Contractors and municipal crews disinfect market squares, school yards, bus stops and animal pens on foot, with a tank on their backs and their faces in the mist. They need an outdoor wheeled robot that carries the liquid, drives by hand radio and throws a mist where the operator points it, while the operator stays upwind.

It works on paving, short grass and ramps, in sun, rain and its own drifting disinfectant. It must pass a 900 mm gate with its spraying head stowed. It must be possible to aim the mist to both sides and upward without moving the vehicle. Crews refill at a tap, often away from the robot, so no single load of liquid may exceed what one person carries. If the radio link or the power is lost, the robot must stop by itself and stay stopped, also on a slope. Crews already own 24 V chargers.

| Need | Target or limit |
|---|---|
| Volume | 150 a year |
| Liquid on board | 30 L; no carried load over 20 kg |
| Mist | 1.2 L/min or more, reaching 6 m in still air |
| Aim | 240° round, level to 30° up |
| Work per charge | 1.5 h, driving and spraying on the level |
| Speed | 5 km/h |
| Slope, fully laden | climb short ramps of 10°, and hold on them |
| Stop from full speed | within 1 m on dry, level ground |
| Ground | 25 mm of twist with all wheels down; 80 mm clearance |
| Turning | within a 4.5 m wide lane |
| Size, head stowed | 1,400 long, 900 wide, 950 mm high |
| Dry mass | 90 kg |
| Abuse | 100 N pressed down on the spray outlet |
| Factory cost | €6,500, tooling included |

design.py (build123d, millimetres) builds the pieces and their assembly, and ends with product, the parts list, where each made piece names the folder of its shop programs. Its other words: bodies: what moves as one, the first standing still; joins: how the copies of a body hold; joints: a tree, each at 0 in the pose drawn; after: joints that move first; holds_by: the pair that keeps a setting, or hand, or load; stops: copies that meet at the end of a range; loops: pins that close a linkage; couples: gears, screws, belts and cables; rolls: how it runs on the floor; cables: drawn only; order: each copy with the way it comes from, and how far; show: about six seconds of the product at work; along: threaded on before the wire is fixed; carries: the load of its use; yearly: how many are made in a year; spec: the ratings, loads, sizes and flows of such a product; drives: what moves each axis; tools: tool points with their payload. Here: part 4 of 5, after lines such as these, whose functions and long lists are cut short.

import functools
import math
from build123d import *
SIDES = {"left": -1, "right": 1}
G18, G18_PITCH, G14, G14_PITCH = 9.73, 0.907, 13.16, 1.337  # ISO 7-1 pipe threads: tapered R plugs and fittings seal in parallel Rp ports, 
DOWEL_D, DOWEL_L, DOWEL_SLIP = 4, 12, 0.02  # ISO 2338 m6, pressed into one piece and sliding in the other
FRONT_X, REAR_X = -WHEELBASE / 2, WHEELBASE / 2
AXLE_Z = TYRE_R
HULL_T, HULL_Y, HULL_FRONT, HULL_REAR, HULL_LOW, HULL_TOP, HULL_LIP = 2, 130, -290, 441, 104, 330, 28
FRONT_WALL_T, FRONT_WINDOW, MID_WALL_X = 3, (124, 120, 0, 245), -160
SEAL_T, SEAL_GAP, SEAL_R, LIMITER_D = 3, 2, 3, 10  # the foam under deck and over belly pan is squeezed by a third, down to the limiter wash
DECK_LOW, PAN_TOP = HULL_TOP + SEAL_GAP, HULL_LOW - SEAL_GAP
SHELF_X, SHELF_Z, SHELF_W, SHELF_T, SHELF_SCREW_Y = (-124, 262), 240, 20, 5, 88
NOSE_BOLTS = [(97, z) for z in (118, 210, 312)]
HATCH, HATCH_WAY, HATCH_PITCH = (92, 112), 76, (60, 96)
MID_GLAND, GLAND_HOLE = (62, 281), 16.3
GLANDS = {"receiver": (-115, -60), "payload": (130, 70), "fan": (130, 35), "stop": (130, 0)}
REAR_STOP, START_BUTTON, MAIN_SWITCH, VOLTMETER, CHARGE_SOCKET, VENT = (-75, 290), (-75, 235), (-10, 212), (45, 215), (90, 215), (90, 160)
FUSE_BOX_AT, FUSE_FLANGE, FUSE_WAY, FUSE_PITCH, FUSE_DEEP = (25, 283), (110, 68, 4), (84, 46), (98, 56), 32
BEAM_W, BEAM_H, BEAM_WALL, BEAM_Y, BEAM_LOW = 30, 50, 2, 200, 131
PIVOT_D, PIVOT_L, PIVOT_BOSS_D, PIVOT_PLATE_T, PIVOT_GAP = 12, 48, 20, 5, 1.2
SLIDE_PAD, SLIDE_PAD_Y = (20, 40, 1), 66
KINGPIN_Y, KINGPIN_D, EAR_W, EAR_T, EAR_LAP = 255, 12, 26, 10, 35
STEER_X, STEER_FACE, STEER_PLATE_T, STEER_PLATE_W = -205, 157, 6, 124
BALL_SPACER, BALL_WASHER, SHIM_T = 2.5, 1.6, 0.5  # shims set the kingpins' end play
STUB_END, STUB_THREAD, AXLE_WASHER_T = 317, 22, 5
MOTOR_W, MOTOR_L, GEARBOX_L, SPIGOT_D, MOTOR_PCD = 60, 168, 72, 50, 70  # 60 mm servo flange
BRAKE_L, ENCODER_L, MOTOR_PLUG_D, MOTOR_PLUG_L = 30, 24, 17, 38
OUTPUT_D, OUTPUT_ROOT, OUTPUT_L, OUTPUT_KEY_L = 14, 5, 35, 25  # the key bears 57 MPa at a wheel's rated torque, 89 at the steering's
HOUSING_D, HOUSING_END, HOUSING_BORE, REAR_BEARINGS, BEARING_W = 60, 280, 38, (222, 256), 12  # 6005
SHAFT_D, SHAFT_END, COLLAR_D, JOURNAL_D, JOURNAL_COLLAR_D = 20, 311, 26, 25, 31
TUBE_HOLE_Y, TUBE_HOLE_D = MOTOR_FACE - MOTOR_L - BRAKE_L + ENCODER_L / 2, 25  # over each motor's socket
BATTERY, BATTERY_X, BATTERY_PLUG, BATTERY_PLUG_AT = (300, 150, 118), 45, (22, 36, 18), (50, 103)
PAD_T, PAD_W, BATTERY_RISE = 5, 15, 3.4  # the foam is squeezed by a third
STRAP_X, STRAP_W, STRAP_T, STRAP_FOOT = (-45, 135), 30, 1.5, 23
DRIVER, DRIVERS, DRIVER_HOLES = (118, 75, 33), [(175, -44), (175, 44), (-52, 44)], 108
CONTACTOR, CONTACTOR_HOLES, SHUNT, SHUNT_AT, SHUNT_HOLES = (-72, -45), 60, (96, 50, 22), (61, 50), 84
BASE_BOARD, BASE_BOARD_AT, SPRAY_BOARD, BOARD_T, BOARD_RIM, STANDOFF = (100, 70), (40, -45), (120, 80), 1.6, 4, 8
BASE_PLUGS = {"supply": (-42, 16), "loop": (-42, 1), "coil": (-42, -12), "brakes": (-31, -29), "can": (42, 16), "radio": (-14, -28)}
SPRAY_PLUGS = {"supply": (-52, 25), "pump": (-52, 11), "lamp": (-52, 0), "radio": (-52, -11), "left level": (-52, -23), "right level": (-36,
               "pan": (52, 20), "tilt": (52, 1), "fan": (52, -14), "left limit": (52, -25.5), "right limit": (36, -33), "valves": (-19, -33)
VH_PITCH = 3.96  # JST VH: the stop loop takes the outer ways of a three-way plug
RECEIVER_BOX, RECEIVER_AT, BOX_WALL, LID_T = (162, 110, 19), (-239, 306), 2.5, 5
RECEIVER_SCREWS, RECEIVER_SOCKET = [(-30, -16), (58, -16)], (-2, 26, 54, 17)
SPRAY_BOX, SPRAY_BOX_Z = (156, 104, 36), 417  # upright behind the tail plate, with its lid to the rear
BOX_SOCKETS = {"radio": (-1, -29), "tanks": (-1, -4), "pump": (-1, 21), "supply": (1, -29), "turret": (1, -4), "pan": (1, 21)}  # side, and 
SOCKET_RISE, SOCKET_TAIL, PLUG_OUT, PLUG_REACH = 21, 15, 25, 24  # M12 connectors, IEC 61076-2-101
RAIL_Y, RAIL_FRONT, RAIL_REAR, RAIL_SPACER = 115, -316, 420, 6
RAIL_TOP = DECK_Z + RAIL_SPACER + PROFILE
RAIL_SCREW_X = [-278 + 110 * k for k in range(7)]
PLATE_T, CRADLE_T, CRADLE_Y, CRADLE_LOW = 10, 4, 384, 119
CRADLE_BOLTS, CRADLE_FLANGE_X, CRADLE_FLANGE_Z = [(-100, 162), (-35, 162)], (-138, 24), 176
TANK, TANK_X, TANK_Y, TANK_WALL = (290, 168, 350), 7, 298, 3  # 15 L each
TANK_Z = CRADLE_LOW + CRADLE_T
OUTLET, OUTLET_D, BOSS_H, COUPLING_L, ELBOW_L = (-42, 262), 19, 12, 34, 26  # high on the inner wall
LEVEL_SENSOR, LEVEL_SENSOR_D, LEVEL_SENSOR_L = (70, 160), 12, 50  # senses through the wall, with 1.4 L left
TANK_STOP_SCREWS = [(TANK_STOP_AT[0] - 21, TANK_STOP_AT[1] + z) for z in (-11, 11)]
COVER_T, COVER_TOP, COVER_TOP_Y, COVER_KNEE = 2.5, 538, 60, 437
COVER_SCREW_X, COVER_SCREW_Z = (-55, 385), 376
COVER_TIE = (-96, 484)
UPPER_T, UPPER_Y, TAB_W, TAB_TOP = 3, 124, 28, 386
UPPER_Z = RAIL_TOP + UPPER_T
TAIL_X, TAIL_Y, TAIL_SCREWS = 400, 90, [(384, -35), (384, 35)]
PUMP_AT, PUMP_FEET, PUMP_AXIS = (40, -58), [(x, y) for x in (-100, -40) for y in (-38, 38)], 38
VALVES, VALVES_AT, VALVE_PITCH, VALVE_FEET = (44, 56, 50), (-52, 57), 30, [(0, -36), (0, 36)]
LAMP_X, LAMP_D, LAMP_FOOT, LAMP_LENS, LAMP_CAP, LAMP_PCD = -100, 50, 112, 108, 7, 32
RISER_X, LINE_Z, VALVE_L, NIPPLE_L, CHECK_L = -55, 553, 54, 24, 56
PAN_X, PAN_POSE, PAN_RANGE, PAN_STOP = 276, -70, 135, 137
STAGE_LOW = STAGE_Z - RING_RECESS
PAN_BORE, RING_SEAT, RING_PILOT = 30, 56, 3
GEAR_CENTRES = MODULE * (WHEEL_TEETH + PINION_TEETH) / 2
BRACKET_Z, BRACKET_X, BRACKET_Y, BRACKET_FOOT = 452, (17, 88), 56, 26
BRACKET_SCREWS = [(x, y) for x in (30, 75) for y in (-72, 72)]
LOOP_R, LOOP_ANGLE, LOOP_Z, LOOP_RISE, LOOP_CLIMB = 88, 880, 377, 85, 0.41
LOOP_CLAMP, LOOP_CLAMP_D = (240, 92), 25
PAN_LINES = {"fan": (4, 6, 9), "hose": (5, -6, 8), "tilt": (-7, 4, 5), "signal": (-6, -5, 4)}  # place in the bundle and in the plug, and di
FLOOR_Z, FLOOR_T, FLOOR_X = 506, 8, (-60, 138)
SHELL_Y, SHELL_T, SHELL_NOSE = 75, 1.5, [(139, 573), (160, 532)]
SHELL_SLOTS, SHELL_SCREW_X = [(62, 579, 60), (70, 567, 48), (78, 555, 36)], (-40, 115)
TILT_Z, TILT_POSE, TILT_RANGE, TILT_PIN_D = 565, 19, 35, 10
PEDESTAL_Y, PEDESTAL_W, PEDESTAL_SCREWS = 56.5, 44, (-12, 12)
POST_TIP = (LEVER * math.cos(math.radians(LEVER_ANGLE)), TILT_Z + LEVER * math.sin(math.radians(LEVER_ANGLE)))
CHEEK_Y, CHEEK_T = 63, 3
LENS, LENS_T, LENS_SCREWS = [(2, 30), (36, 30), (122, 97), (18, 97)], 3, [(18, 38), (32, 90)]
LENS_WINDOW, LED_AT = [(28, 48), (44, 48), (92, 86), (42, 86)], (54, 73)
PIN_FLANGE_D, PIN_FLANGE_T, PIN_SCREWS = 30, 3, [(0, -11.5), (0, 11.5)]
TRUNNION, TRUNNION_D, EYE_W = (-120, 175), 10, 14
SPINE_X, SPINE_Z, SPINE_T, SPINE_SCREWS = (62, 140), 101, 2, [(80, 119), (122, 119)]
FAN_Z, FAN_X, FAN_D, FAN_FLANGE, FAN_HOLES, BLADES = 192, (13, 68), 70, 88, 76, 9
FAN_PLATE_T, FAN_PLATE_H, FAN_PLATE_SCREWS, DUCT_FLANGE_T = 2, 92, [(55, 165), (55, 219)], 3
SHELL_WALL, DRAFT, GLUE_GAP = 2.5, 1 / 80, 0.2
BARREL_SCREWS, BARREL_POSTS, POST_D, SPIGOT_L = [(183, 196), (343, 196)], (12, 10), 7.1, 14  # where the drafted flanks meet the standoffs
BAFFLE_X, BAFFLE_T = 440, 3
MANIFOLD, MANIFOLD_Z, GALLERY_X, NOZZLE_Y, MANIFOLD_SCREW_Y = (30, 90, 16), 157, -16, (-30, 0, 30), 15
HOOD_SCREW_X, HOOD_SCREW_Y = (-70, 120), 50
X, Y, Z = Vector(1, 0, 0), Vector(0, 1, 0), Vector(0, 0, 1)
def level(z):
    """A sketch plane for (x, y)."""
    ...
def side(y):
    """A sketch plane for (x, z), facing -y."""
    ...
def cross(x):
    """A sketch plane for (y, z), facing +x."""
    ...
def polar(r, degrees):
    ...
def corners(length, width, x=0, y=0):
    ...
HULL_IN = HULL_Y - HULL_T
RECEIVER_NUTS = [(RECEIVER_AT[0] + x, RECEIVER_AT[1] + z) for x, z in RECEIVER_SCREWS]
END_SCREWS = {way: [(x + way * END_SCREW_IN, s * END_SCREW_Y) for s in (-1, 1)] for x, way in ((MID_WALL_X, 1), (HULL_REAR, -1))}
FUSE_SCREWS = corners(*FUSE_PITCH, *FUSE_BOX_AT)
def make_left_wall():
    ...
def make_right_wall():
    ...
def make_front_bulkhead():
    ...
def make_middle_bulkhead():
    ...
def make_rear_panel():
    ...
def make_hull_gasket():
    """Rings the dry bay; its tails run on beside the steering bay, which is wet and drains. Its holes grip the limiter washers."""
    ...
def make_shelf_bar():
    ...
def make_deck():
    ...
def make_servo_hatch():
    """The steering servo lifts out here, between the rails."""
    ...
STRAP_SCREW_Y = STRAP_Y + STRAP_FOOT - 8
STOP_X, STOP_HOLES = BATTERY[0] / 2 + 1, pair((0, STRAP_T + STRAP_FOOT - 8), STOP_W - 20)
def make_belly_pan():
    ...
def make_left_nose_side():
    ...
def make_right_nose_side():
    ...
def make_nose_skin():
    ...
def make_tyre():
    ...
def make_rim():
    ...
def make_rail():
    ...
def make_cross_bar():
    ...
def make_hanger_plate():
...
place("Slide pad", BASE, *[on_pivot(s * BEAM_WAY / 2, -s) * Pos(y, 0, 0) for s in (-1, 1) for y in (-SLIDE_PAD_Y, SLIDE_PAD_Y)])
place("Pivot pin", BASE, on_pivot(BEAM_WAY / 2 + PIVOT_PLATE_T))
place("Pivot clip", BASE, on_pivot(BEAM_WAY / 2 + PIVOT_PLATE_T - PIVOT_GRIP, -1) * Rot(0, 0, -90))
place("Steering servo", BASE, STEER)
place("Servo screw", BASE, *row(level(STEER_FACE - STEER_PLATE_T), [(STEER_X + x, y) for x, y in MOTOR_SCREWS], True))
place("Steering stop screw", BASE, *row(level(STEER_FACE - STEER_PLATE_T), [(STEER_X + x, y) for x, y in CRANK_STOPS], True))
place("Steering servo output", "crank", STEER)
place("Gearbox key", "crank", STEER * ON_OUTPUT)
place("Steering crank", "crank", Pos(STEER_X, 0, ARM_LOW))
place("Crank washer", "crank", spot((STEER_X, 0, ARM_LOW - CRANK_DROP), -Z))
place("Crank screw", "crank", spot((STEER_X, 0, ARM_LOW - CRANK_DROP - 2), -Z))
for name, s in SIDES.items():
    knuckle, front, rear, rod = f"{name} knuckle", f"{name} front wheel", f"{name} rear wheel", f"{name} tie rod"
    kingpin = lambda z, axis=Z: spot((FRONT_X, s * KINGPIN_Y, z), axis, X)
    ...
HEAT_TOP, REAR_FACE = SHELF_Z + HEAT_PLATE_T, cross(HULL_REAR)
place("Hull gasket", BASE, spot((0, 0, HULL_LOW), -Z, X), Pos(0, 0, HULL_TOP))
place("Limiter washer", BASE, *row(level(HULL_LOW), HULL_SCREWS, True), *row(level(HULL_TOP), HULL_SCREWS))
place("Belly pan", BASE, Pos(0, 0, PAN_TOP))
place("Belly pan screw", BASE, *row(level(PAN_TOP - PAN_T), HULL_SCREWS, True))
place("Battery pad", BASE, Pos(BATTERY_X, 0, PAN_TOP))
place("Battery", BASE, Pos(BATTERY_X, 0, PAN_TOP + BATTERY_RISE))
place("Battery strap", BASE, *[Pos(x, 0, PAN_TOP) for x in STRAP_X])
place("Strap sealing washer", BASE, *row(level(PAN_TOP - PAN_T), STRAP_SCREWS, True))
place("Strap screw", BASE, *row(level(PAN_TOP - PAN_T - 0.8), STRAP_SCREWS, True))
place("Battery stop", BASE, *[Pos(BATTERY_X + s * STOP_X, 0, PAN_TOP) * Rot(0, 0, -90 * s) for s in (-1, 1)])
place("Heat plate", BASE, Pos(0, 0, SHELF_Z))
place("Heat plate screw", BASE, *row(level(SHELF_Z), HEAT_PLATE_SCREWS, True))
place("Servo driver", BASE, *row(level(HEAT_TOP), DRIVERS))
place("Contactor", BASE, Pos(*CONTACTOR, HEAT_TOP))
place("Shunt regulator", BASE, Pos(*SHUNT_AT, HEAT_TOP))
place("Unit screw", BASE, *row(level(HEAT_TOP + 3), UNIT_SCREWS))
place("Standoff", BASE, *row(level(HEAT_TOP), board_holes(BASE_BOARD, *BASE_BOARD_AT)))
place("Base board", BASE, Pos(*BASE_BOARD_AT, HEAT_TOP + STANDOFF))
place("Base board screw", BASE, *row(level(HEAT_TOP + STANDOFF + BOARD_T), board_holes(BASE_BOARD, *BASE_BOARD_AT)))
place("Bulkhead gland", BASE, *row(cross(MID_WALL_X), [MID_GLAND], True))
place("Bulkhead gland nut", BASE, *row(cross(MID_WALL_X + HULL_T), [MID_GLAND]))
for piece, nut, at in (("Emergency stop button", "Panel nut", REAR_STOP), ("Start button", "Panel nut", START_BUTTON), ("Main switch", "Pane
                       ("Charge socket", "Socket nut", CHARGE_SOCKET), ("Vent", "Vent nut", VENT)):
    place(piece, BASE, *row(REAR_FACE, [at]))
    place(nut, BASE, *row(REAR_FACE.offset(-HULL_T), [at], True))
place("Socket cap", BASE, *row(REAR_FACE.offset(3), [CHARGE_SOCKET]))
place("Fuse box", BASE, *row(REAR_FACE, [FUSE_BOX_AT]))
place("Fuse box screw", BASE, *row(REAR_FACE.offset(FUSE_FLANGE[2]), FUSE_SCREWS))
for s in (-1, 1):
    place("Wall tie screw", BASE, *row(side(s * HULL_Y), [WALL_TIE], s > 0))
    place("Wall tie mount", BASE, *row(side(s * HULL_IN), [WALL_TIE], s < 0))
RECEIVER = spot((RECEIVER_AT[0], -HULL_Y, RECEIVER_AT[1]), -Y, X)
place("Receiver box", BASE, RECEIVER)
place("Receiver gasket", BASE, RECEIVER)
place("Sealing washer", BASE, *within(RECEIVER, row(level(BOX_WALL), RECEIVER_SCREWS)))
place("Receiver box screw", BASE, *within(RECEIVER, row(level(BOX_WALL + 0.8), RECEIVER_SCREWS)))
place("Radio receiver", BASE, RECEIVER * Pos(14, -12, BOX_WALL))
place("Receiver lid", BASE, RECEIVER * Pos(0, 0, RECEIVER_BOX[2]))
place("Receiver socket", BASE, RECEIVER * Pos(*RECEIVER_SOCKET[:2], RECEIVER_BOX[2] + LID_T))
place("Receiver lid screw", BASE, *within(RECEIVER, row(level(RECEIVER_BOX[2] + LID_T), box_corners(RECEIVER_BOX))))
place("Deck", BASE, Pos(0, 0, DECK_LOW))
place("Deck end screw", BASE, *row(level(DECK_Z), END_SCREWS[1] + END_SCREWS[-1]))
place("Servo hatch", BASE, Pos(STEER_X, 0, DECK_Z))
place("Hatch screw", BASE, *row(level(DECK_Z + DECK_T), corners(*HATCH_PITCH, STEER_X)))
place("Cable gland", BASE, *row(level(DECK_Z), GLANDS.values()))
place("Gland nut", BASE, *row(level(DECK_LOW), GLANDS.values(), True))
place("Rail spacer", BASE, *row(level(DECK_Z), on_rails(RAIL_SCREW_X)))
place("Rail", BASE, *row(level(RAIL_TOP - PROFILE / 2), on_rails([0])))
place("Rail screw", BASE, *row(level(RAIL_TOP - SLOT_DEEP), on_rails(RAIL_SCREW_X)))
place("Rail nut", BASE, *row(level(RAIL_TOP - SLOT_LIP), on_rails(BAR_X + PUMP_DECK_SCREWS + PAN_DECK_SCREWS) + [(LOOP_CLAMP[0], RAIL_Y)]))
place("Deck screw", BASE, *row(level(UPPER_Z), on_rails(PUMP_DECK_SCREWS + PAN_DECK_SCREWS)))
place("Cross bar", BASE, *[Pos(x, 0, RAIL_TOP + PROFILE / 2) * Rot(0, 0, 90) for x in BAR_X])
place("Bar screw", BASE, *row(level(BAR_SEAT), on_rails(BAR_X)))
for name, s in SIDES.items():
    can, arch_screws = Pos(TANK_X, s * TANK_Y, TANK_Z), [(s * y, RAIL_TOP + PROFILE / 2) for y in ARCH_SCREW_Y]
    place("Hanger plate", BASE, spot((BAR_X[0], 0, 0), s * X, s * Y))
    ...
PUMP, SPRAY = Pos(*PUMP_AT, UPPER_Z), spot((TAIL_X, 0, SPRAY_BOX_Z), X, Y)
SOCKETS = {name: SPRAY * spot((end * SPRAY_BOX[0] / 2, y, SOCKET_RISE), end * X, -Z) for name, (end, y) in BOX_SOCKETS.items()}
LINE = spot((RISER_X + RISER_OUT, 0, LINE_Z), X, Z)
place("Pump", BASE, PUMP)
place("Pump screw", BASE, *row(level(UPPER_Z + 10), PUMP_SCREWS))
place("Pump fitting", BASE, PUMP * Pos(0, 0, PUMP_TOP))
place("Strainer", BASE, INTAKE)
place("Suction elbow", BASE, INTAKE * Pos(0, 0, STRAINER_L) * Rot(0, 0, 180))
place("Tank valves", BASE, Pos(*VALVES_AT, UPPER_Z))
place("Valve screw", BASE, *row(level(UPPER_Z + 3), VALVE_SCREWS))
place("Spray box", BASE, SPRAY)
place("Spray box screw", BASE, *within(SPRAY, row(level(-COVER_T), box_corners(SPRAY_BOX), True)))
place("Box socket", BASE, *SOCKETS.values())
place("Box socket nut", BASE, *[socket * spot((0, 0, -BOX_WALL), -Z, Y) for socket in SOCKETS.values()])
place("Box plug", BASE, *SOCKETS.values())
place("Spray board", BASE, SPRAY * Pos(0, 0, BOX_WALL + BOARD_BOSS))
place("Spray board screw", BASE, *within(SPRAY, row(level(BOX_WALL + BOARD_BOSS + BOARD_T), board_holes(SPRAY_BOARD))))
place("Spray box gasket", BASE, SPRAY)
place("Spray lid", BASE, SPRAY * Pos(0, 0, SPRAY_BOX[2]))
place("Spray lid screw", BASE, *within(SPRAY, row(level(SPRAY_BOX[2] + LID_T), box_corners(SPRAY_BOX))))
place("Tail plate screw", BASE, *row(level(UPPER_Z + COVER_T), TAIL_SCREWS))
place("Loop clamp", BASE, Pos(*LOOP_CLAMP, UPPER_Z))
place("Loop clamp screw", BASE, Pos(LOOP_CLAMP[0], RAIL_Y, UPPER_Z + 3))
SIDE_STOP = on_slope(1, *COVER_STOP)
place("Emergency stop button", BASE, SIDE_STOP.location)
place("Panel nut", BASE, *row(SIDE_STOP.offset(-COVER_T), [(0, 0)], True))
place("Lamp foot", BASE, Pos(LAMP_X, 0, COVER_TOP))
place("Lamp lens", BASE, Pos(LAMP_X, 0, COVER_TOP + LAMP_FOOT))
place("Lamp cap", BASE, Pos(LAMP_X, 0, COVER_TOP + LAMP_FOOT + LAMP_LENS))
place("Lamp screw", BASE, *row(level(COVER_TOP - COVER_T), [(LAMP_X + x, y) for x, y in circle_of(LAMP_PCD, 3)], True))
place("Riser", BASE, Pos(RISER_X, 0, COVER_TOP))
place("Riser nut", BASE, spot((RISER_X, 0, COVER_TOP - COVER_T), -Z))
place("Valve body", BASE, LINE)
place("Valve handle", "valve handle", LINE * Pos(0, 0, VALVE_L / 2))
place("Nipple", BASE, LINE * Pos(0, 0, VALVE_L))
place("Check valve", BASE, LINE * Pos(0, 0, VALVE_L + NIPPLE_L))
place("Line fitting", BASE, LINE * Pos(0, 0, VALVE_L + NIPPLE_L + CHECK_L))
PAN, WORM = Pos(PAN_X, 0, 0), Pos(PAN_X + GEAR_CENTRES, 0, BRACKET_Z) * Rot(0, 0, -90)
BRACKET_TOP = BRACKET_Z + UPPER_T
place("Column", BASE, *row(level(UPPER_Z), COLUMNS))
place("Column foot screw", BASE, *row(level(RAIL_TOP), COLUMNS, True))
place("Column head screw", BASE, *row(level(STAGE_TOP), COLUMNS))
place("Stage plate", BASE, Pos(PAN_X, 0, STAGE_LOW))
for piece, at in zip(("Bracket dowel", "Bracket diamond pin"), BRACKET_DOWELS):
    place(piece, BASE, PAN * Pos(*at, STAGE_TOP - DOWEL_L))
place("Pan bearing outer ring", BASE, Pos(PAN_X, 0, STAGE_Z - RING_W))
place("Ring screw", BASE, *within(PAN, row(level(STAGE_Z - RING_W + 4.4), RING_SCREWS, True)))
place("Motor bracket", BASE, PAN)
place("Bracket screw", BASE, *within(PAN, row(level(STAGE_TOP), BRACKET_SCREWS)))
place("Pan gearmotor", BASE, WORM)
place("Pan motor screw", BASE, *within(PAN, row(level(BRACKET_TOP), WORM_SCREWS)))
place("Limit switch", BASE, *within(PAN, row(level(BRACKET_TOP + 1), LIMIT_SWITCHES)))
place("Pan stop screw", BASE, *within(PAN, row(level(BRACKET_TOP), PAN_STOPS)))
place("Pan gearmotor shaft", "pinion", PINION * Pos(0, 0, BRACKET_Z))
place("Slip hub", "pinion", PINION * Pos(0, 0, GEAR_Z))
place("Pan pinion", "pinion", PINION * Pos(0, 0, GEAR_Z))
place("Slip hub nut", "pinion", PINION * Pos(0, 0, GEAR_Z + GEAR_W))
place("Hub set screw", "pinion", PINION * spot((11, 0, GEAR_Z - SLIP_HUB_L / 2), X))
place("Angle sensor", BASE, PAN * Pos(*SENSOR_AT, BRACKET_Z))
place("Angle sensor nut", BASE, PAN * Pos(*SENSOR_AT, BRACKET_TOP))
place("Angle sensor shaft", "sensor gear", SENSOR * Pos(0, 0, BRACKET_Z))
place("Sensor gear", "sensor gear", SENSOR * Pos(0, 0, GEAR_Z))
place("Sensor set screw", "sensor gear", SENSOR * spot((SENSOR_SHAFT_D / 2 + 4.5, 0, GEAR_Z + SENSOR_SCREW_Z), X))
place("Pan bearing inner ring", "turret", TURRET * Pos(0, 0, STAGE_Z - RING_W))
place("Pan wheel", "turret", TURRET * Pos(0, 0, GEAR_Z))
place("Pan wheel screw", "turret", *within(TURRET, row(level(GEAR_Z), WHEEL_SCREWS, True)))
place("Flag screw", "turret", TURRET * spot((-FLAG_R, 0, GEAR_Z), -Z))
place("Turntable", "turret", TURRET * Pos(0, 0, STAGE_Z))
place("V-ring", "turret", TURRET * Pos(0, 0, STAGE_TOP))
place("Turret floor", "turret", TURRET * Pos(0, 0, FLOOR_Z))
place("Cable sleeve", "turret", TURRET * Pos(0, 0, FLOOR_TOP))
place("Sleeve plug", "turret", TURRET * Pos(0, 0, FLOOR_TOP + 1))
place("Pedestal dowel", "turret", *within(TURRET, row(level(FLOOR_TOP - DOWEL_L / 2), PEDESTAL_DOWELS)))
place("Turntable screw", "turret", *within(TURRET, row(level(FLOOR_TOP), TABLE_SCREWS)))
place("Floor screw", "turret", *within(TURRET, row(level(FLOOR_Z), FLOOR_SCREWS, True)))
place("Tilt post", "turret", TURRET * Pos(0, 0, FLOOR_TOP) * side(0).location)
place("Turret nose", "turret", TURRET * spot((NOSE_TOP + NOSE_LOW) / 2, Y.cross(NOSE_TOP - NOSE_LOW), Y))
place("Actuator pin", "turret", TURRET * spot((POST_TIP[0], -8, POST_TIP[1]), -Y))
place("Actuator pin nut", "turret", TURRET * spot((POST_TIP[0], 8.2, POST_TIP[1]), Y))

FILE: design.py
REAR_EYE, FORK = (CANNON * Pos(TRUNNION[0], 0, TRUNNION[1])).position, (TURRET * Pos(POST_TIP[0], 0, POST_TIP[1])).position
ACROSS, STROKE = Plane(TURRET).y_dir, (FORK - REAR_EYE).normalized()
ACTUATOR = spot(REAR_EYE, STROKE.cross(ACROSS), STROKE)
place("Tilt actuator", "actuator", ACTUATOR)
place("Tilt actuator rod", "actuator rod", spot(FORK, STROKE.cross(ACROSS), STROKE))

# Cannon
FAN = CANNON * spot((FAN_X[0], 0, FAN_Z), X, Y)
for s in (-1, 1):
    outside = lambda proud, spots: within(CANNON, row(side(s * (CHEEK_Y + CHEEK_T + proud)), spots, s > 0))
    place("Tilt pedestal", "turret", TURRET * spot((0, s * PEDESTAL_Y, TILT_Z), s * Y, -s * X))
    place("Turret side", "turret", TURRET * side(s * (SHELL_Y - SHELL_T / 2)).location)
    place("Tilt bush", "turret", TURRET * spot((0, s * (PEDESTAL_Y + PLATE_T / 2), TILT_Z), s * Y))
    place("Shell screw", "turret", *within(TURRET, row(side(s * SHELL_Y), [(x, FLOOR_Z + FLOOR_T / 2) for x in SHELL_SCREW_X], s > 0)))
    place("Tilt pin", "cannon", *outside(0, [(0, 0)]))
    place("Tilt pin screw", "cannon", *outside(PIN_FLANGE_T, PIN_SCREWS))
    place("Green lens", "cannon", CANNON * side(s * (CHEEK_Y + CHEEK_T + LENS_T / 2)).location)
    place("Green LED module", "cannon", *[p * Rot(180, 0, 0) for p in outside(0, [LED_AT])])
    place("Lens screw", "cannon", *outside(LENS_T, LENS_SCREWS))
    place("Spine screw", "cannon", *outside(0, SPINE_SCREWS))
    place("Fan plate screw", "cannon", *outside(0, FAN_PLATE_SCREWS))
    for piece, screw, length in zip(("Rear barrel standoff", "Front barrel standoff"), BARREL_SCREWS, BARREL_POSTS):
        place(piece, "cannon", *outside(-CHEEK_T, [screw]))
        place("Barrel screw", "cannon", *outside(length - CHEEK_T + SHELL_WALL, [screw]))
    place("Trunnion screw", "cannon", *outside(0, [TRUNNION]))
    place("Trunnion sleeve", "cannon", CANNON * spot((TRUNNION[0], s * CHEEK_Y, TRUNNION[1]), -s * Y))
    place("Manifold plug", "cannon", CANNON * spot((BAFFLE_X + GALLERY_X, s * MANIFOLD[1] / 2, MANIFOLD_Z), s * Y))
for piece in ("Left cheek", "Right cheek", "Fan plate", "Spine", "Barrel", "Muzzle", "Hood"):
    place(piece, "cannon", CANNON)
place("Trunnion rod", "cannon", CANNON * spot((TRUNNION[0], -CHEEK_Y, TRUNNION[1]), Y))
place("Fan controller", "cannon", CANNON * Pos(sum(SPINE_X) / 2, 0, SPINE_Z + SPINE_T))
place("Ducted fan", "cannon", FAN)
place("Fan rotor", "fan", FAN)
place("Fan guard", "cannon", FAN * Pos(0, 0, -GUARD_T))
place("Duct flange", "cannon", FAN * Pos(0, 0, FAN_L + FAN_PLATE_T))
place("Duct half", "cannon", *[CANNON * Pos(0, 0, FAN_Z) * Rot(turned, 0, 0) for turned in (0, 180)])
place("Fan screw", "cannon", *within(FAN, row(level(-GUARD_T), FAN_SCREWS, True)))
place("Fan nut", "cannon", *within(FAN, row(level(FAN_L + FAN_PLATE_T + DUCT_FLANGE_T), FAN_SCREWS)))
place("Hood screw", "cannon", *[p for x in HOOD_SCREW_X for p in within(CANNON, row(hood_seat(x, 1), HOOD_SCREWS))])
place("Manifold", "cannon", CANNON * Pos(BAFFLE_X, 0, MANIFOLD_Z))
place("Manifold screw", "cannon", *within(CANNON, row(cross(BAFFLE_X + BAFFLE_T), [(s * MANIFOLD_SCREW_Y, MANIFOLD_Z) for s in (-1, 1)])))
place("Nozzle", "cannon", *within(CANNON, row(cross(BAFFLE_X), [(y, MANIFOLD_Z) for y in NOZZLE_Y])))
place("Manifold fitting", "cannon", CANNON * spot((BAFFLE_X - MANIFOLD[0], 0, MANIFOLD_Z), -X))

# Self-clinching nuts, by the sheet that holds them
CLINCHED = {}


def clinch(sheet, d, spots, body=BASE):
    for where in spots:
        place(f"Clinch nut M{d}", body, where)
        CLINCHED.setdefault(sheet, []).append(f"Clinch nut M{d}-{len(PLACES[f'Clinch nut M{d}'])}")


for n, (name, s) in enumerate(SIDES.items(), 1):
    wall = f"{name.title()} wall-1"
    clinch(wall, 5, row(level(HULL_TOP - HULL_T), [(x, s * RAIL_Y) for x in RAIL_SCREW_X], True) + row(level(HULL_LOW + HULL_T), [(x, s * RAIL_Y) for x in RAIL_SCREW_X]))
    clinch(wall, 5, row(side(s * HULL_IN), TANK_STOP_SCREWS, s < 0))
    clinch(wall, 6, row(side(s * HULL_IN), CRADLE_BOLTS, s < 0))
    clinch("Front bulkhead-1", 6, row(cross(HULL_FRONT + FRONT_WALL_T), [(s * y, z) for y, z in NOSE_BOLTS]))
    clinch(f"Battery strap-{n}", 4, row(level(PAN_TOP + STRAP_T), [(STRAP_X[n - 1], y) for y in (-STRAP_SCREW_Y, STRAP_SCREW_Y)]))
    clinch(f"Battery stop-{n}", 4, within(PLACES["Battery stop"][n - 1][1], row(level(STRAP_T), STOP_HOLES)))
    for deck, x in zip(("Pump deck-1", "Pan deck-1"), COVER_SCREW_X):
        clinch(deck, 4, row(side(s * (HULL_Y - COVER_T - UPPER_T)), [(x, COVER_SCREW_Z)], s < 0))
    lip = [where for x in HOOD_SCREW_X for where in row(hood_seat(x).offset(-CHEEK_T), [(0, s * HOOD_SCREW_Y)], True)]
    clinch(f"{name.title()} cheek-1", 4, within(CANNON, lip), "cannon")
    clinch("Spine-1", 4, within(CANNON, row(side(s * (CHEEK_Y - SPINE_T)), SPINE_SCREWS, s < 0)), "cannon")
    clinch("Fan plate-1", 4, within(CANNON, row(side(s * (CHEEK_Y - FAN_PLATE_T)), FAN_PLATE_SCREWS, s < 0)), "cannon")
for sheet, way in (("Middle bulkhead-1", 1), ("Rear panel-1", -1)):
    clinch(sheet, 5, row(level(HULL_TOP - HULL_T), END_SCREWS[way], True) + row(level(HULL_LOW + HULL_T), END_SCREWS[way]))
clinch("Rear panel-1", 4, row(REAR_FACE.offset(-HULL_T), FUSE_SCREWS, True))
clinch("Deck-1", 4, row(level(DECK_LOW), corners(*HATCH_PITCH, STEER_X), True))
clinch("Left wall-1", 4, row(side(-HULL_IN), RECEIVER_NUTS, True))
clinch("Heat plate-1", 4, row(level(SHELF_Z), UNIT_SCREWS, True))
clinch("Heat plate-1", 3, row(level(SHELF_Z), board_holes(BASE_BOARD, *BASE_BOARD_AT), True))
clinch("Pump deck-1", 4, row(level(RAIL_TOP), PUMP_SCREWS + VALVE_SCREWS, True))
clinch("Pan deck-1", 4, row(level(RAIL_TOP), TAIL_SCREWS, True))
clinch("Motor bracket-1", 4, within(PAN, row(level(STAGE_LOW - UPPER_T), BRACKET_SCREWS, True)))
clinch("Motor bracket-1", 6, within(PAN, row(level(BRACKET_Z), PAN_STOPS, True)))

SCREWS = {
    "Nose bolt": "ISO4762 M6x10", "Hatch screw": "ISO7380 M4x8", "Servo screw": "ISO10642 M5x16", "Steering stop screw": "ISO4762 M6x6", "Crank screw": "ISO4762 M5x12", "Arm screw": "ISO4762 M6x20",
    "Rod end screw": "ISO4762 M8x25", "Gearmotor screw": "ISO4762 M5x20", "Housing bolt": "ISO4762 M6x20", "Wheel bolt": "ISO4762 M8x12", "Belly pan screw": "ISO7380 M5x10",
    "Strap screw": "ISO7380 M4x10", "Heat plate screw": "ISO7380 M5x8", "Unit screw": "ISO7380 M4x10", "Base board screw": "ISO7380 M3x6", "Receiver box screw": "ISO7380 M4x8",
    "Receiver lid screw": "TAPPING 3.5x13", "Rail screw": "ISO4762 M5x30", "Deck screw": "ISO7380 M5x8", "Bar screw": "ISO4762 M5x18", "Hanger screw": "ISO4762 M5x25", "Stay screw": "ISO4762 M5x25",
    "Arch screw": "ISO4762 M5x16", "Lattice screw": "ISO7380 M5x12", "Cradle bolt": "ISO4762 M6x12", "Cover screw": "ISO7380 M4x8", "Pump screw": "ISO4762 M4x16",
    "Spray box screw": "TAPPING 3.5x13", "Spray board screw": "TAPPING 2.9x9.5", "Spray lid screw": "TAPPING 3.5x13", "Tail plate screw": "ISO7380 M4x8", "Lamp screw": "ISO7380 M4x10",
    "Column foot screw": "ISO4762 M5x12", "Column head screw": "ISO7380 M5x16", "Ring screw": "ISO4762 M4x16", "Bracket screw": "ISO7380 M4x16", "Pan motor screw": "ISO7380 M4x8",
    "Pan stop screw": "ISO4762 M6x8", "Hub set screw": "ISO4026 M4x8", "Pan wheel screw": "ISO4762 M4x16", "Flag screw": "ISO4762 M6x6", "Turntable screw": "ISO4762 M4x35",
    "Floor screw": "ISO10642 M5x20", "Shell screw": "ISO7380 M4x8", "Tilt pin screw": "ISO7380 M3x6", "Lens screw": "ISO7380 M3x6", "Spine screw": "ISO7380 M4x8",
    "Fan plate screw": "ISO7380 M4x8", "Barrel screw": "ISO7380 M4x10", "Trunnion screw": "ISO7380 M5x12", "Fan screw": "ISO4762 M4x70", "Hood screw": "ISO7380 M4x8",
    "Manifold screw": "ISO7380 M4x8", "Deck end screw": "ISO7380 M5x10", "Fuse box screw": "ISO7380 M4x10", "Wall tie screw": "ISO7380 M4x8", "Cover tie screw": "ISO7380 M4x8",
    "Tank stop screw": "ISO7380 M5x10", "Valve screw": "ISO7380 M4x10", "Loop clamp screw": "ISO7380 M5x10", "Sensor set screw": "ISO4026 M3x5"}


SELF_LOCKING = ("Receiver lid screw", "Spray box screw", "Spray board screw", "Spray lid screw", "Stay screw", "Fan screw")  # in their own thread, or in lock nuts
ON_PLASTIC = ("Receiver box screw", "Fuse box screw", "Wall tie screw", "Cover tie screw", "Valve screw", "Loop clamp screw", "Lens screw", "Barrel screw", "Manifold screw")  # a nylon patch, since liquid lock cracks what they clamp


def title(piece):
    """A screw's name tells how it is locked."""
    return piece if piece not in SCREWS or piece in SELF_LOCKING else piece + (", locking patch" if piece in ON_PLASTIC else ", thread lock")


def copies(piece, part=None):
    part = make_screw(SCREWS[piece]) if part is None else part
    return [where * part for _, where in PLACES[piece]]


# ---------------------------------------------------------------- cables and hoses
def lead(d, finish, *stops):
    """A cable through corners, which it rounds. A stop is a point of the chassis, or (body, point)."""
    bodies = [stop[0] if isinstance(stop[0], str) else BASE for stop in stops]
    points = [Vector(stop[1] if isinstance(stop[0], str) else stop) for stop in stops]
    ways = [(b - a).normalized() for a, b in zip(points, points[1:])]
    room = [(b - a).length * (0.95 if k in (0, len(ways) - 1) else 0.48) for k, (a, b) in enumerate(zip(points, points[1:]))]
    through = [(bodies[0], points[0], ways[0])]
    for k in range(1, len(ways)):
        back = min(max(4.5 * d, 14) * math.tan(math.radians(ways[k - 1].get_angle(ways[k]) / 2)) + 2, room[k - 1], room[k])
        through += [(bodies[k], points[k] - ways[k - 1] * back, ways[k - 1]), (bodies[k], points[k] + ways[k] * back, ways[k])]
    through.append((bodies[-1], points[-1], ways[-1]))
    return {"d": d, "finish": finish, "through": [[body, [round(v, 2) for v in p], [round(v, 3) for v in way]] for body, p, way in through]}


def over(a, b, z):
    """Up from one terminal, across at height z, and down to the other."""
    return [a, (*a[:2], z), (*b[:2], z), b]


def on(body, frame, *points):
    return [(body, (frame * Pos(*p)).position) for p in points]


RED, BLACK, GREY, HOSE = "red rubber", "black rubber", "grey rubber", "black plastic"
driver = lambda k, end, dy=0: (DRIVERS[k][0] + 39 * end, DRIVERS[k][1] + dy, HEAT_TOP + DRIVER[2] + 8)
base_pad = lambda plug, dx=0, dy=0: (BASE_BOARD_AT[0] + BASE_PLUGS[plug][0] + dx, BASE_BOARD_AT[1] + BASE_PLUGS[plug][1] + dy, HEAT_TOP + STANDOFF + BOARD_T)
stud = lambda dx, dy=0, z=58: (CONTACTOR[0] + dx, CONTACTOR[1] + dy, HEAT_TOP + z)
behind = lambda at, deep, dy=0, dz=0: (HULL_REAR - deep, at[0] + dy, at[1] + dz)
above = lambda point, z: (*point[:2], z)
point_of = lambda frame, *p: tuple((frame * Pos(*p)).position)
motor_plug = lambda s, dx: (REAR_X + dx, s * TUBE_HOLE_Y, AXLE_Z + MOTOR_SOCKET[0] + MOTOR_PLUG_L)
valve_port = lambda end, dy=0: (VALVES_AT[0] + end * (VALVE_END - 12), VALVES_AT[1] + dy, UPPER_Z + PUMP_AXIS)
POLE_X, POLE_Z = BATTERY_X + BATTERY[0] / 2 + BATTERY_PLUG[0], PAN_TOP + BATTERY_RISE + BATTERY_PLUG_AT[1]
SOCKET_X, SOCKET_Y, SOCKET_Z = RECEIVER_AT[0] + RECEIVER_SOCKET[0], -HULL_Y - RECEIVER_BOX[2] - LID_T - 1, RECEIVER_AT[1] + RECEIVER_SOCKET[1]
LINE_END = (LINE * Pos(0, 0, VALVE_L + NIPPLE_L + CHECK_L + PUSH_IN_L - 12)).position
BOARD_SOCKETS = {"radio": ["radio"], "tanks": ["left level", "right level", "lamp"], "pump": ["pump", "valves"], "supply": ["supply"], "turret": ["tilt", "fan"], "pan": ["pan", "angle", "left limit", "right limit"]}


def from_fuse(dy, tier, x=370):
    """Out of the back of the fuse box, from its upper or lower tier, as far as x."""
    terminal = behind(FUSE_BOX_AT, FUSE_DEEP, dy, 12 * tier)
    return [terminal, (x, *terminal[1:])]


def from_battery(dy):
    y = BATTERY_PLUG_AT[0] + dy
    return [(POLE_X, y, POLE_Z), (292, y, POLE_Z), *from_fuse(y - FUSE_BOX_AT[0], -1, 350)[::-1]]


def pigtail(plug, socket):
    """Single cores from a plug of the spray board to a socket in its box, drawn as one"""
    (x, y), (end, across) = SPRAY_PLUGS[plug], BOX_SOCKETS[socket]
    tail = end * (SPRAY_BOX[0] / 2 - SOCKET_TAIL)
    return on(BASE, SPRAY, (x, y, BOX_WALL + BOARD_BOSS + BOARD_T), (x, y, 29), (tail - end * 30, across, 29), (tail - end * 14, across, SOCKET_RISE), (tail, across, SOCKET_RISE))


def from_box(socket, dy=0, dz=0):
    """Forward out of a plug of the spray box, past the tail plate."""
    x, y, z = point_of(SOCKETS[socket], PLUG_REACH, 0, PLUG_OUT)
    return [(x, y + dy, z + dz), (x - 24, y + dy, z + dz)]


def up_the_bore(line, steps=44):
    """Over the cross bar, through the loop clamp, round the spiral and up through the sleeve's plug."""
    a, b, _ = PAN_LINES[line]
    x, y = LOOP_CLAMP
    stops = [(x - 52, y + a, LOOP_Z + 16 + b), (x - 18, y + a, LOOP_Z + b), (x + 14, y + a, LOOP_Z + b)]
    for k in range(1, steps + 1):
        left = 1 - k / steps
        climb = max(0, 1 - left / LOOP_CLIMB)
        across, up = polar(b, 90 * climb)[::-1]
        stops.append(point_of(PAN * Rot(0, 0, PAN_POSE + LOOP_ANGLE * left), LOOP_R * left + a, across, LOOP_Z + LOOP_RISE * climb ** 2 + up))
    return stops + on("turret", TURRET, (a, b, TILT_Z - 8))


def to_loop(line, x):
    a, b, _ = PAN_LINES[line]
    return [(x, LOOP_CLAMP[1] + a, LOOP_Z + 18 + b), *up_the_bore(line)]


def suction(n, s):
    """Up from a tank's coupling, and round the cover's front edge to its valve."""
    x, y, z = point_of(PLACES["Tank coupling"][n][1], ELBOW_L - 12, 0, COUPLING_L)
    port = valve_port(-1, s * VALVE_PITCH / 2)
    return [(x, y, z), (x, y, 462), (-140, y, 424), (-140, *port[1:]), port]


def pick_up(n, s):
    """Inside the tank, from the coupling's barb down to the floor."""
    x, y, z = point_of(PLACES["Tank coupling"][n][1], 0, 0, -SCREW_IN - 20)
    return [(x, y, z), (x, s * TANK_Y, z), (TANK_X, s * TANK_Y, TANK_Z + TANK_WALL + 3)]


def to_level_sensor(s):
    x, z = LEVEL_SENSOR
    return [(x, s * 145, 412), (x, s * 145, z), (x, s * (STAY_Y + CRADLE_T - LEVEL_SENSOR_L), z)]


# Leads to boards, drivers, motors, lamps and sensors hold all their cores, the return too; those of the battery, main switch and contactor are single.
# Thin-wall copper cores: battery, main switch and contactor 10 mm2; fan supply 2 x 4; fan phases 3 x 2.5; drivers 2 x 2.5; motors 3 x 2.5 with the encoder's pairs; spray box, shunt and charging 2 x 1.5; brakes and stop loop 0.5.
# Rails: 24 V, 50 Ah battery, keyed plug, 60 A fuse, main switch. Behind the main switch, on a separate 3 A way: the base board (it makes 5 V and 3.3 V) and the voltmeter.
# Behind the contactor, each on a fuse of the box's bus: three servo drivers (10 A, 26 A peak each; 20 A), the fan controller (19 A; 25 A), the spray board (8 A; 10 A), and the shunt regulator (10 A),
# which burns the motors' braking energy and holds the bus under 31 V when the contactor is open. Charge socket: through a 7.5 A fuse and a diode, so that its pins are dead, to the battery's protection board.
# Drive gearmotors, steering servo and their encoders: their drivers, which take CAN from the base board.
# Stop loop: from the base board through both stop buttons, then the start button with the contactor's auxiliary contact across it, and back. The loop feeds the contactor's coil and both brakes (0.4 A each);
# the base board reads it, and switches their returns. A stop button, a lost radio link or a lost supply drops the contactor and lets the brakes' springs bite; only the start button brings them back.
# Spray board: pump (3 A), both tank valves and the lamp on low-side switches, pan gearmotor and tilt actuator on bridges; pulses for the fan controller;
# inputs for the pan motor's encoder, the absolute pan angle, the tilt potentiometer, the limit switches and the level sensors.
# One tank valve is open at a time, and only while the pump runs: the tanks can't siphon into each other or out of the strainer, and an empty one gives no air.
# The limit switches sense the flag across a 1 mm gap about ten degrees before the pan range ends. Radio receiver: 5 V and serial lines to both boards.
CABLES = [
    lead(7, RED, *from_battery(10)),
    lead(7, BLACK, *from_battery(0)),
    lead(6, GREY, *from_battery(-10)),
    lead(6, GREY, behind(CHARGE_SOCKET, 17), behind(CHARGE_SOCKET, 60), *from_fuse(6, -1, 381)[::-1]),
    lead(7, RED, *from_fuse(-4, -1), behind(MAIN_SWITCH, 71, 5), behind(MAIN_SWITCH, 45, 5)),
    lead(7, RED, behind(MAIN_SWITCH, 45, -5), behind(MAIN_SWITCH, 76, -5), (350, -50, 262), (290, -88, 300), (10, -88, 308), (-20, CONTACTOR[1], 298), stud(17, 0, 55)),
    lead(7, RED, stud(-12, 5, 55), (stud(-12)[0], -2, 300), (280, 2, 304), *from_fuse(-14, 1, 350)[::-1]),
    lead(4, RED, behind(MAIN_SWITCH, 45, 0, 6), behind(MAIN_SWITCH, 62, 0, 6), *from_fuse(-35, -1, 379)[::-1]),
    lead(4, BLACK, behind(VOLTMETER, 38), behind(VOLTMETER, 54), *from_fuse(-14, -1, 387)[::-1]),
    lead(4, BLACK, *from_fuse(-35, 1, 40), above(base_pad("supply"), 295), base_pad("supply")),
    lead(8, BLACK, *from_fuse(-25, 1), (250, -30, 314), above(driver(0, -1, 14), 314), driver(0, -1, 14)),
    lead(8, BLACK, *from_fuse(20, 1), (250, 58, 314), above(driver(1, -1, 8), 314), driver(1, -1, 8)),
    lead(8, BLACK, *from_fuse(-4, 1), (250, 14, 314), (70, 14, 314), above(driver(2, 1, 14), 314), driver(2, 1, 14)),
    lead(6, BLACK, *from_fuse(-25, -1), (280, 10, 294), (110, 10, 294), (*SHUNT_AT, 294), (*SHUNT_AT, HEAT_TOP + SHUNT[2])),
    *[lead(9, BLACK, *over(driver(k, 1), motor_plug(s, -3), 320)) for k, s in enumerate((-1, 1))],
    *[lead(4, GREY, base_pad("brakes", 2.5 * s), above(base_pad("brakes", 2.5 * s), 290), (70, -78 + 2 * s, 290), (270, -78 + 2 * s, 290), above(motor_plug(s, 5), 280), motor_plug(s, 5)) for s in (-1, 1)],
    lead(9, BLACK, (DRIVERS[2][0] - 44, *MID_GLAND), (STEER_X - 14, *MID_GLAND), (STEER_X - 14, MOTOR_W / 2, MID_GLAND[1])),
    lead(4, GREY, *over(driver(1, -1, -24), driver(2, 1, -14), 303)),
    lead(4, GREY, *over(base_pad("can"), driver(0, -1, -14), 303)),
    lead(4, GREY, *over(driver(0, -1, 24), driver(1, -1, -14), 302)),
    # Stop loop
    lead(3, RED, base_pad("loop", 0, VH_PITCH), above(base_pad("loop", 0, VH_PITCH), 296), (60, -94, 296), (360, -94, 296), (372, -80, 290), behind(REAR_STOP, 47, -5)),

    lead(5, RED, behind(REAR_STOP, 47, 5), behind(REAR_STOP, 80, 5), (230, -12, 296), (*GLANDS["stop"], 296), (*GLANDS["stop"], 402), point_of(SIDE_STOP.location, 0, 0, -72), point_of(SIDE_STOP.location, 0, 0, -47)),
    lead(3, RED, behind(REAR_STOP, 47, 0, -5), behind(REAR_STOP, 62, 0, -5), behind(START_BUTTON, 62, 0, 5), behind(START_BUTTON, 47, 0, 5)),
    lead(5, RED, behind(START_BUTTON, 47, 0, -4), behind(START_BUTTON, 80, 0, -4), (290, -98, 310), (-20, -98, 314), above(stud(-8, -15), 314), stud(-8, -15, 50)),
    lead(3, RED, *over(stud(8, -15, 50), base_pad("loop", 0, -VH_PITCH), 312)),
    lead(4, BLACK, *over(stud(0, 15, 50), base_pad("coil"), 316)),
    # Radio
    lead(5, BLACK, base_pad("radio"), above(base_pad("radio"), 284), (-20, -80, 284), (-115, -80, 284), (*GLANDS["receiver"], 314), (*GLANDS["receiver"], 392), (-120, -140, 392), (-118, -156, 350), (-128, -154, 318),
         (-152, -162, 316), (-190, -172, 312), (SOCKET_X + 10, -178, SOCKET_Z - 12), (SOCKET_X + 10, SOCKET_Y, SOCKET_Z)),
    lead(4, GREY, (SOCKET_X - 8, SOCKET_Y, SOCKET_Z), (SOCKET_X - 8, -176, SOCKET_Z + 4), (-215, -140, 392), (-100, -112, 398), (300, -112, 390), *from_box("radio")[::-1]),
    lead(3, GREY, *on(BASE, RECEIVER, (14, 1, 8), (14, 20, 8), (14, 22, 12))),
    # Spray box
    *[lead(2, BLACK, *pigtail(plug, socket)) for socket, plugs in BOARD_SOCKETS.items() for plug in plugs],
    lead(6, BLACK, *from_fuse(35, 1), (280, GLANDS["payload"][1], 295), (*GLANDS["payload"], 295), (*GLANDS["payload"], 386), (140, 114, 388), (300, 114, 396), *from_box("supply")[::-1]),
    lead(5, BLACK, *from_box("pump", 0, -2.5), (-108, -100, 436), (-108, PUMP_AT[1], UPPER_Z + PUMP_AXIS), (PUMP_AT[0] - 128, PUMP_AT[1], UPPER_Z + PUMP_AXIS)),
    lead(4, BLACK, *from_box("pump", 0, 2.5), (170, -100, 442), (90, -20, 456), (VALVES_AT[0], VALVES_AT[1] - 15, 460), (VALVES_AT[0], VALVES_AT[1] - 15, UPPER_Z + VALVES[2] + COIL_H)),
    lead(3, BLACK, *from_box("tanks", 0, 3), (170, -103, 418), (100, -96, 452), (COVER_TIE[0], -86, 476), (LAMP_X, 0, 490), (LAMP_X, 0, COVER_TOP + 30)),
    lead(3, GREY, *from_box("tanks", -2, -2), (110, -105, 411), *to_level_sensor(-1)),
    lead(3, GREY, *from_box("tanks", 2, -2), (96, -101, 412), (96, 104, 412), *to_level_sensor(1)),
    lead(5, BLACK, *from_box("pan", 2, 2), (362, 117, 438), (PAN_X + GEAR_CENTRES, 117, BRACKET_Z - 16.5), (PAN_X + GEAR_CENTRES, 100, BRACKET_Z - 16.5)),
    *[lead(3, GREY, *from_box("pan", dy, dz), (368, 60, 410), (PAN_X + x + 22, y, 410), (PAN_X + x, y, 410), (PAN_X + x, y, z))
      for (x, y), z, dy, dz in ((LIMIT_SWITCHES[0], BRACKET_TOP - 25, -3, -2), (LIMIT_SWITCHES[1], BRACKET_TOP - 25, 0, -3), (SENSOR_AT, BRACKET_Z - SENSOR_L, -3, 2))],
    # Through the pan joint
    lead(PAN_LINES["fan"][2], RED, *from_fuse(10, 1, 250), (*GLANDS["fan"], 295), (*GLANDS["fan"], 356), (*GLANDS["fan"], 401), *to_loop("fan", 130), *on("cannon", CANNON, (18, 40, 58), (16, 44, 112), (38, 10, 114), (66, 8, 112))),
    lead(PAN_LINES["tilt"][2], BLACK, *from_box("turret", 0, 2.5), (300, 112, 416), (142, 112, 436), *to_loop("tilt", 142), *on("cannon", CANNON, (-8, 40, 60)), *on("actuator", ACTUATOR, (140, 36, 0), (114, 36, 0))),
    lead(PAN_LINES["signal"][2], GREY, *from_box("turret", 0, -2.5), (300, 112, 411), (148, 108, 428), *to_loop("signal", 148), *on("cannon", CANNON, (10, -26, 62), (22, -26, 112), (50, -8, 110), (66, -8, 110))),
    *[lead(2, BLACK, *on("cannon", CANNON, (72, s * 18, 110), (72, s * 50, 110), (50, s * 52, 108), (LED_AT[0], s * 50, LED_AT[1]), (LED_AT[0], s * (CHEEK_Y + CHEEK_T - 4), LED_AT[1]))) for s in (-1, 1)],
    lead(8, BLACK, *on("cannon", CANNON, (104, 0, 117), (84, 0, 126), (44, 0, 126), (44, 0, FAN_Z - FAN_D / 2 - 2.5))),
    # Hoses: each tank to its valve, the valves to the strainer, the pump to the riser, and the check valve to the manifold
    *[lead(SUCTION_D, HOSE, *way(n, s)) for n, s in enumerate((-1, 1)) for way in (pick_up, suction)],
    lead(SUCTION_D, HOSE, valve_port(1), point_of(PLACES["Suction elbow"][0][1], ELBOW_L - 12, 0, ELBOW_RISE)),
    lead(PRESSURE_D, HOSE, *over((*PUMP_AT, UPPER_Z + PUMP_TOP + PUSH_IN_L - 2), (RISER_X, 0, COVER_TOP - 20), 485)),
    lead(PRESSURE_D, HOSE, tuple(LINE_END), (142, 0, LINE_Z), (142, 0, 446), *to_loop("hose", 122),
         *on("cannon", CANNON, (34, -40, 62), (44, -40, 128), (170, -24, 130), (310, 0, MANIFOLD_Z), (BAFFLE_X - MANIFOLD[0] - 8, 0, MANIFOLD_Z))),
]

if __name__ == "__main__":
    assembly = Compound(children=[
        *copies("Left wall", make_left_wall()),  # Left wall
        *copies("Right wall", make_right_wall()),  # Right wall
        *copies("Front bulkhead", make_front_bulkhead()),  # Front bulkhead
        *copies("Middle bulkhead", make_middle_bulkhead()),  # Middle bulkhead
        *copies("Rear panel", make_rear_panel()),  # Rear panel
        *copies("Shelf bar", make_shelf_bar()),  # Shelf bar
        *copies("Steering plate", make_steering_plate()),  # Steering plate
        *copies("Axle tube", make_axle_tube()),  # Axle tube
        *copies("Axle end plate", make_axle_end_plate()),  # Axle end plate
        *copies("Left nose side", make_left_nose_side()),  # Left nose side
        *copies("Right nose side", make_right_nose_side()),  # Right nose side
        *copies("Nose skin", make_nose_skin()),  # Nose skin
        *copies("Front beam", make_front_beam()),  # Front beam
        *copies("Pivot boss", make_pivot_boss()),  # Pivot boss
        *copies("Pivot plate", make_pivot_plate()),  # Pivot plate
        *copies("Kingpin ear", make_kingpin_ear()),  # Kingpin ear
        *copies("Knuckle", make_knuckle()),  # Knuckle
        *copies("Steering arm", make_steering_arm()),  # Steering arm
        *copies("Steering crank", make_steering_crank()),  # Steering crank
        *copies("Tie rod", make_tie_rod()),  # Tie rod
        *copies("Front hub", make_front_hub()),  # Front hub
        *copies("Bearing spacer", make_bearing_spacer()),  # Bearing spacer
        *copies("Axle housing", make_axle_housing()),  # Axle housing
        *copies("Wheel shaft", make_wheel_shaft()),  # Wheel shaft
        *copies("Rear hub", make_rear_hub()),  # Rear hub
        *copies("Hull gasket", make_hull_gasket()),  # Hull gasket
        *copies("Belly pan", make_belly_pan()),  # Belly pan
        *copies("Battery pad", make_battery_pad()),  # Battery pad
        *copies("Battery strap", make_battery_strap()),  # Battery strap
        *copies("Battery stop", make_battery_stop()),  # Battery stop
        *copies("Servo hatch", make_servo_hatch()),  # Servo hatch
        *copies("Heat plate", make_heat_plate()),  # Heat plate
        *copies("Base board", make_base_board()),  # Base board
        *copies("Receiver box", make_receiver_box()),  # Receiver box
        *copies("Receiver lid", make_receiver_lid()),  # Receiver lid
        *copies("Deck", make_deck()),  # Deck
        *copies("Rail", make_rail()),  # Rail
        *copies("Cross bar", make_cross_bar()),  # Cross bar
        *copies("Hanger plate", make_hanger_plate()),  # Hanger plate
        *copies("Arch plate", make_arch_plate()),  # Arch plate
        *copies("Left cradle", make_left_cradle()),  # Left cradle
        *copies("Right cradle", make_right_cradle()),  # Right cradle
        *copies("Tank stop", make_tank_stop()),  # Tank stop
        *copies("Left tank", make_left_tank()),  # Left tank
        *copies("Right tank", make_right_tank()),  # Right tank
        *copies("Pump deck", make_pump_deck()),  # Pump deck
        *copies("Pan deck", make_pan_deck()),  # Pan deck
        *copies("Spray box", make_spray_box()),  # Spray box
        *copies("Spray board", make_spray_board()),  # Spray board
        *copies("Spray lid", make_spray_lid()),  # Spray lid
        *copies("Cover", make_cover()),  # Cover
        *copies("Tail plate", make_tail_plate()),  # Tail plate
        *copies("Column", make_column()),  # Column
        *copies("Stage plate", make_stage_plate()),  # Stage plate
        *copies("Motor bracket", make_motor_bracket()),  # Motor bracket
        *copies("Pan wheel", make_pan_wheel()),  # Pan wheel
        *copies("Pan pinion", make_pan_pinion()),  # Pan pinion
        *copies("Sensor gear", make_sensor_gear()),  # Sensor gear
        *copies("Turntable", make_turntable()),  # Turntable
        *copies("Turret floor", make_turret_floor()),  # Turret floor
        *copies("Tilt pedestal", make_tilt_pedestal()),  # Tilt pedestal
        *copies("Tilt post", make_tilt_post()),  # Tilt post
        *copies("Turret side", make_turret_side()),  # Turret side
        *copies("Turret nose", make_turret_nose()),  # Turret nose
        *copies("Left cheek", make_left_cheek()),  # Left cheek
        *copies("Right cheek", make_right_cheek()),  # Right cheek
        *copies("Fan plate", make_fan_plate()),  # Fan plate
        *copies("Tilt pin", make_tilt_pin()),  # Tilt pin
        *copies("Green lens", make_green_lens()),  # Green lens
        *copies("Trunnion rod", make_trunnion_rod()),  # Trunnion rod
        *copies("Trunnion sleeve", make_trunnion_sleeve()),  # Trunnion sleeve
        *copies("Spine", make_spine()),  # Spine
        *copies("Duct flange", make_duct_flange()),  # Duct flange
        *copies("Duct half", make_duct_half()),  # Duct half
        *copies("Fan guard", make_fan_guard()),  # Fan guard
        *copies("Barrel", make_barrel()),  # Barrel
        *copies("Muzzle", make_muzzle()),  # Muzzle
        *copies("Manifold", make_manifold()),  # Manifold
        *copies("Hood", make_hood()),  # Hood
        *copies("Tyre", make_tyre()),  # Tyre
        *copies("Rim", make_rim()),  # Rim
        *copies("Drive gearmotor", make_drive_gearmotor()),  # Drive gearmotor
        *copies("Drive gearmotor output", make_gearmotor_shaft()),  # Drive gearmotor output
        *copies("Motor plug", make_motor_plug()),  # Motor plug
        *copies("Steering servo", make_steering_servo()),  # Steering servo
        *copies("Steering servo output", make_gearmotor_shaft()),  # Steering servo output
        *copies("Gearbox key", make_key(5, OUTPUT_KEY_L)),  # Gearbox key
        *copies("Hub key", make_key(6, 28)),  # Hub key
        *copies("Crank washer", make_ring(5.3, 20, 2)),  # Crank washer
        *copies("Kingpin", make_shoulder_screw(KINGPIN_D, BEAM_H + 2 * EAR_T, 10, 16, 18, 9)),  # Kingpin
        *copies("Kingpin shim", make_ring(12.1, 18, SHIM_T)),  # Kingpin shim
        *copies("Rod end washer", make_ring(8.4, 16, BALL_WASHER)),  # Rod end washer
        *copies("Kingpin nut", make_nut(10)),  # Kingpin nut
        *copies("Kingpin bush", make_bush(KINGPIN_D, 15, 20)),  # Kingpin bush
        *copies("Pivot bush", make_bush(PIVOT_D, 15, 20)),  # Pivot bush
        *copies("Pivot pin", make_pivot_pin()),  # Pivot pin
        *copies("Pivot clip", make_e_clip()),  # Pivot clip
        *copies("Slide pad", make_block(*SLIDE_PAD)),  # Slide pad
        *copies("Rod end", make_rod_end_female_body()),  # Rod end
        *copies("Rod end ball", make_rod_end_female_ball()),  # Rod end ball
        *copies("Rod end spacer", make_ring(8.2, 11, BALL_SPACER)),  # Rod end spacer
        *copies("Jam nut", make_nut(8)),  # Jam nut
        *copies("Front bearing inner ring", make_ring(20, 27, 12)),  # Front bearing inner ring
        *copies("Front bearing outer ring", make_outer_ring(27, 42, 12)),  # Front bearing outer ring
        *copies("Front circlip", make_circlip(*FRONT_GROOVE[:2])),  # Front circlip
        *copies("Rear bearing inner ring", make_ring(JOURNAL_D, 32, BEARING_W)),  # Rear bearing inner ring
        *copies("Rear bearing outer ring", make_outer_ring(32, 47, BEARING_W)),  # Rear bearing outer ring
        *copies("Rear circlip", make_circlip(*HOUSING_GROOVE[:2])),  # Rear circlip
        *copies("Shaft seal", make_shaft_seal()),  # Shaft seal
        *copies("Axle washer", make_ring(13, 27, AXLE_WASHER_T)),  # Axle washer
        *copies("Cradle nut", make_nut(5, 8, 6.2)),  # Cradle nut
        *copies("Axle nut", make_nut(12)),  # Axle nut
        *copies("Battery", make_battery()),  # Battery
        *copies("Servo driver", make_servo_driver()),  # Servo driver
        *copies("Contactor", make_contactor()),  # Contactor
        *copies("Shunt regulator", make_shunt_regulator()),  # Shunt regulator
        *copies("Fuse box", make_fuse_box()),  # Fuse box
        *copies("Standoff", make_hexagon_standoff_male_standoff()),  # Standoff
        *copies("Limiter washer", make_ring(5.3, LIMITER_D, SEAL_GAP)),  # Limiter washer
        *copies("Strap sealing washer", make_ring(4.3, 9, 0.8)),  # Strap sealing washer
        *copies("Bulkhead gland", make_gland()),  # Bulkhead gland
        *copies("Bulkhead gland nut", make_nut(16, 22, 5)),  # Bulkhead gland nut
        *copies("Wall tie mount", make_tie_mount()),  # Wall tie mount
        *copies("Cover tie mount", make_tie_mount()),  # Cover tie mount
        *copies("Emergency stop button", make_stop_button()),  # Emergency stop button
        *copies("Start button", make_start_button()),  # Start button
        *copies("Main switch", make_main_switch()),  # Main switch
        *copies("Voltmeter", make_voltmeter()),  # Voltmeter
        *copies("Charge socket", make_charge_socket()),  # Charge socket
        *copies("Socket cap", make_socket_cap()),  # Socket cap
        *copies("Vent", make_vent()),  # Vent
        *copies("Vent nut", make_nut(16, 22, 5)),  # Vent nut
        *copies("Panel nut", make_nut(22, 27, 6)),  # Panel nut
        *copies("Socket nut", make_nut(16, 19, 3)),  # Socket nut
        *copies("Receiver gasket", make_gasket(RECEIVER_BOX)),  # Receiver gasket
        *copies("Spray box gasket", make_gasket(SPRAY_BOX)),  # Spray box gasket
        *copies("Sealing washer", make_ring(4.3, 9, 0.8)),  # Sealing washer
        *copies("Radio receiver", make_block(48, 26, 14)),  # Radio receiver
        *copies("Receiver socket", make_receiver_socket()),  # Receiver socket
        *copies("Cable gland", make_gland()),  # Cable gland
        *copies("Gland nut", make_nut(16, 22, 5)),  # Gland nut
        *copies("Rail spacer", make_ring(5.3, 14, RAIL_SPACER)),  # Rail spacer
        *copies("Rail nut", make_hammer_nut()),  # Rail nut
        *copies("Arch nut", make_hammer_nut()),  # Arch nut
        *copies("Arch washer", make_ring(5.3, 10, 1)),  # Arch washer
        *copies("Filler cap", make_filler_cap()),  # Filler cap
        *copies("Tank boss", make_tank_boss()),  # Tank boss
        *copies("Tank coupling", make_tank_coupling()),  # Tank coupling
        *copies("Tank valves", make_tank_valves()),  # Tank valves
        *copies("Level sensor", make_level_sensor()),  # Level sensor
        *copies("Pump", make_pump()),  # Pump
        *copies("Strainer", make_strainer()),  # Strainer
        *copies("Suction elbow", make_suction_elbow()),  # Suction elbow
        *copies("Box socket", make_box_socket()),  # Box socket
        *copies("Box socket nut", make_nut(16, 19, 3)),  # Box socket nut
        *copies("Box plug", make_box_plug()),  # Box plug
        *copies("Lamp foot", make_lamp_foot()),  # Lamp foot
        *copies("Lamp lens", make_lamp_lens()),  # Lamp lens
        *copies("Lamp cap", make_lamp_cap()),  # Lamp cap
        *copies("Riser", make_riser()),  # Riser
        *copies("Riser nut", make_nut(G14, 17, 5)),  # Riser nut

        *copies("Valve body", make_valve_body()),  # Valve body
        *copies("Valve handle", make_valve_handle()),  # Valve handle
        *copies("Nipple", make_nipple()),  # Nipple
        *copies("Check valve", make_check_valve()),  # Check valve
        *copies("Pump fitting", make_push_in(G14, SCREW_IN)),  # Pump fitting
        *copies("Line fitting", make_push_in(G14, SCREW_IN)),  # Line fitting
        *copies("Pan bearing outer ring", make_slewing_outer()),  # Pan bearing outer ring
        *copies("Pan bearing inner ring", make_slewing_inner()),  # Pan bearing inner ring
        *copies("Pan gearmotor", make_worm_gearmotor()),  # Pan gearmotor
        *copies("Pan gearmotor shaft", make_worm_shaft()),  # Pan gearmotor shaft
        *copies("Slip hub", make_slip_hub()),  # Slip hub
        *copies("Slip hub nut", make_slip_nut()),  # Slip hub nut
        *copies("Cable sleeve", make_bush(PAN_BORE - 2, 54, 36)),  # Cable sleeve
        *copies("Sleeve plug", make_sleeve_plug()),  # Sleeve plug
        *copies("Loop clamp", make_loop_clamp()),  # Loop clamp
        *copies("Bracket dowel", make_dowel(DOWEL_D, DOWEL_L)),  # Bracket dowel
        *copies("Bracket diamond pin", make_diamond_pin()),  # Bracket diamond pin
        *copies("Pedestal dowel", make_dowel(DOWEL_D, DOWEL_L)),  # Pedestal dowel
        *copies("Angle sensor", make_angle_sensor()),  # Angle sensor
        *copies("Angle sensor shaft", make_sensor_shaft()),  # Angle sensor shaft
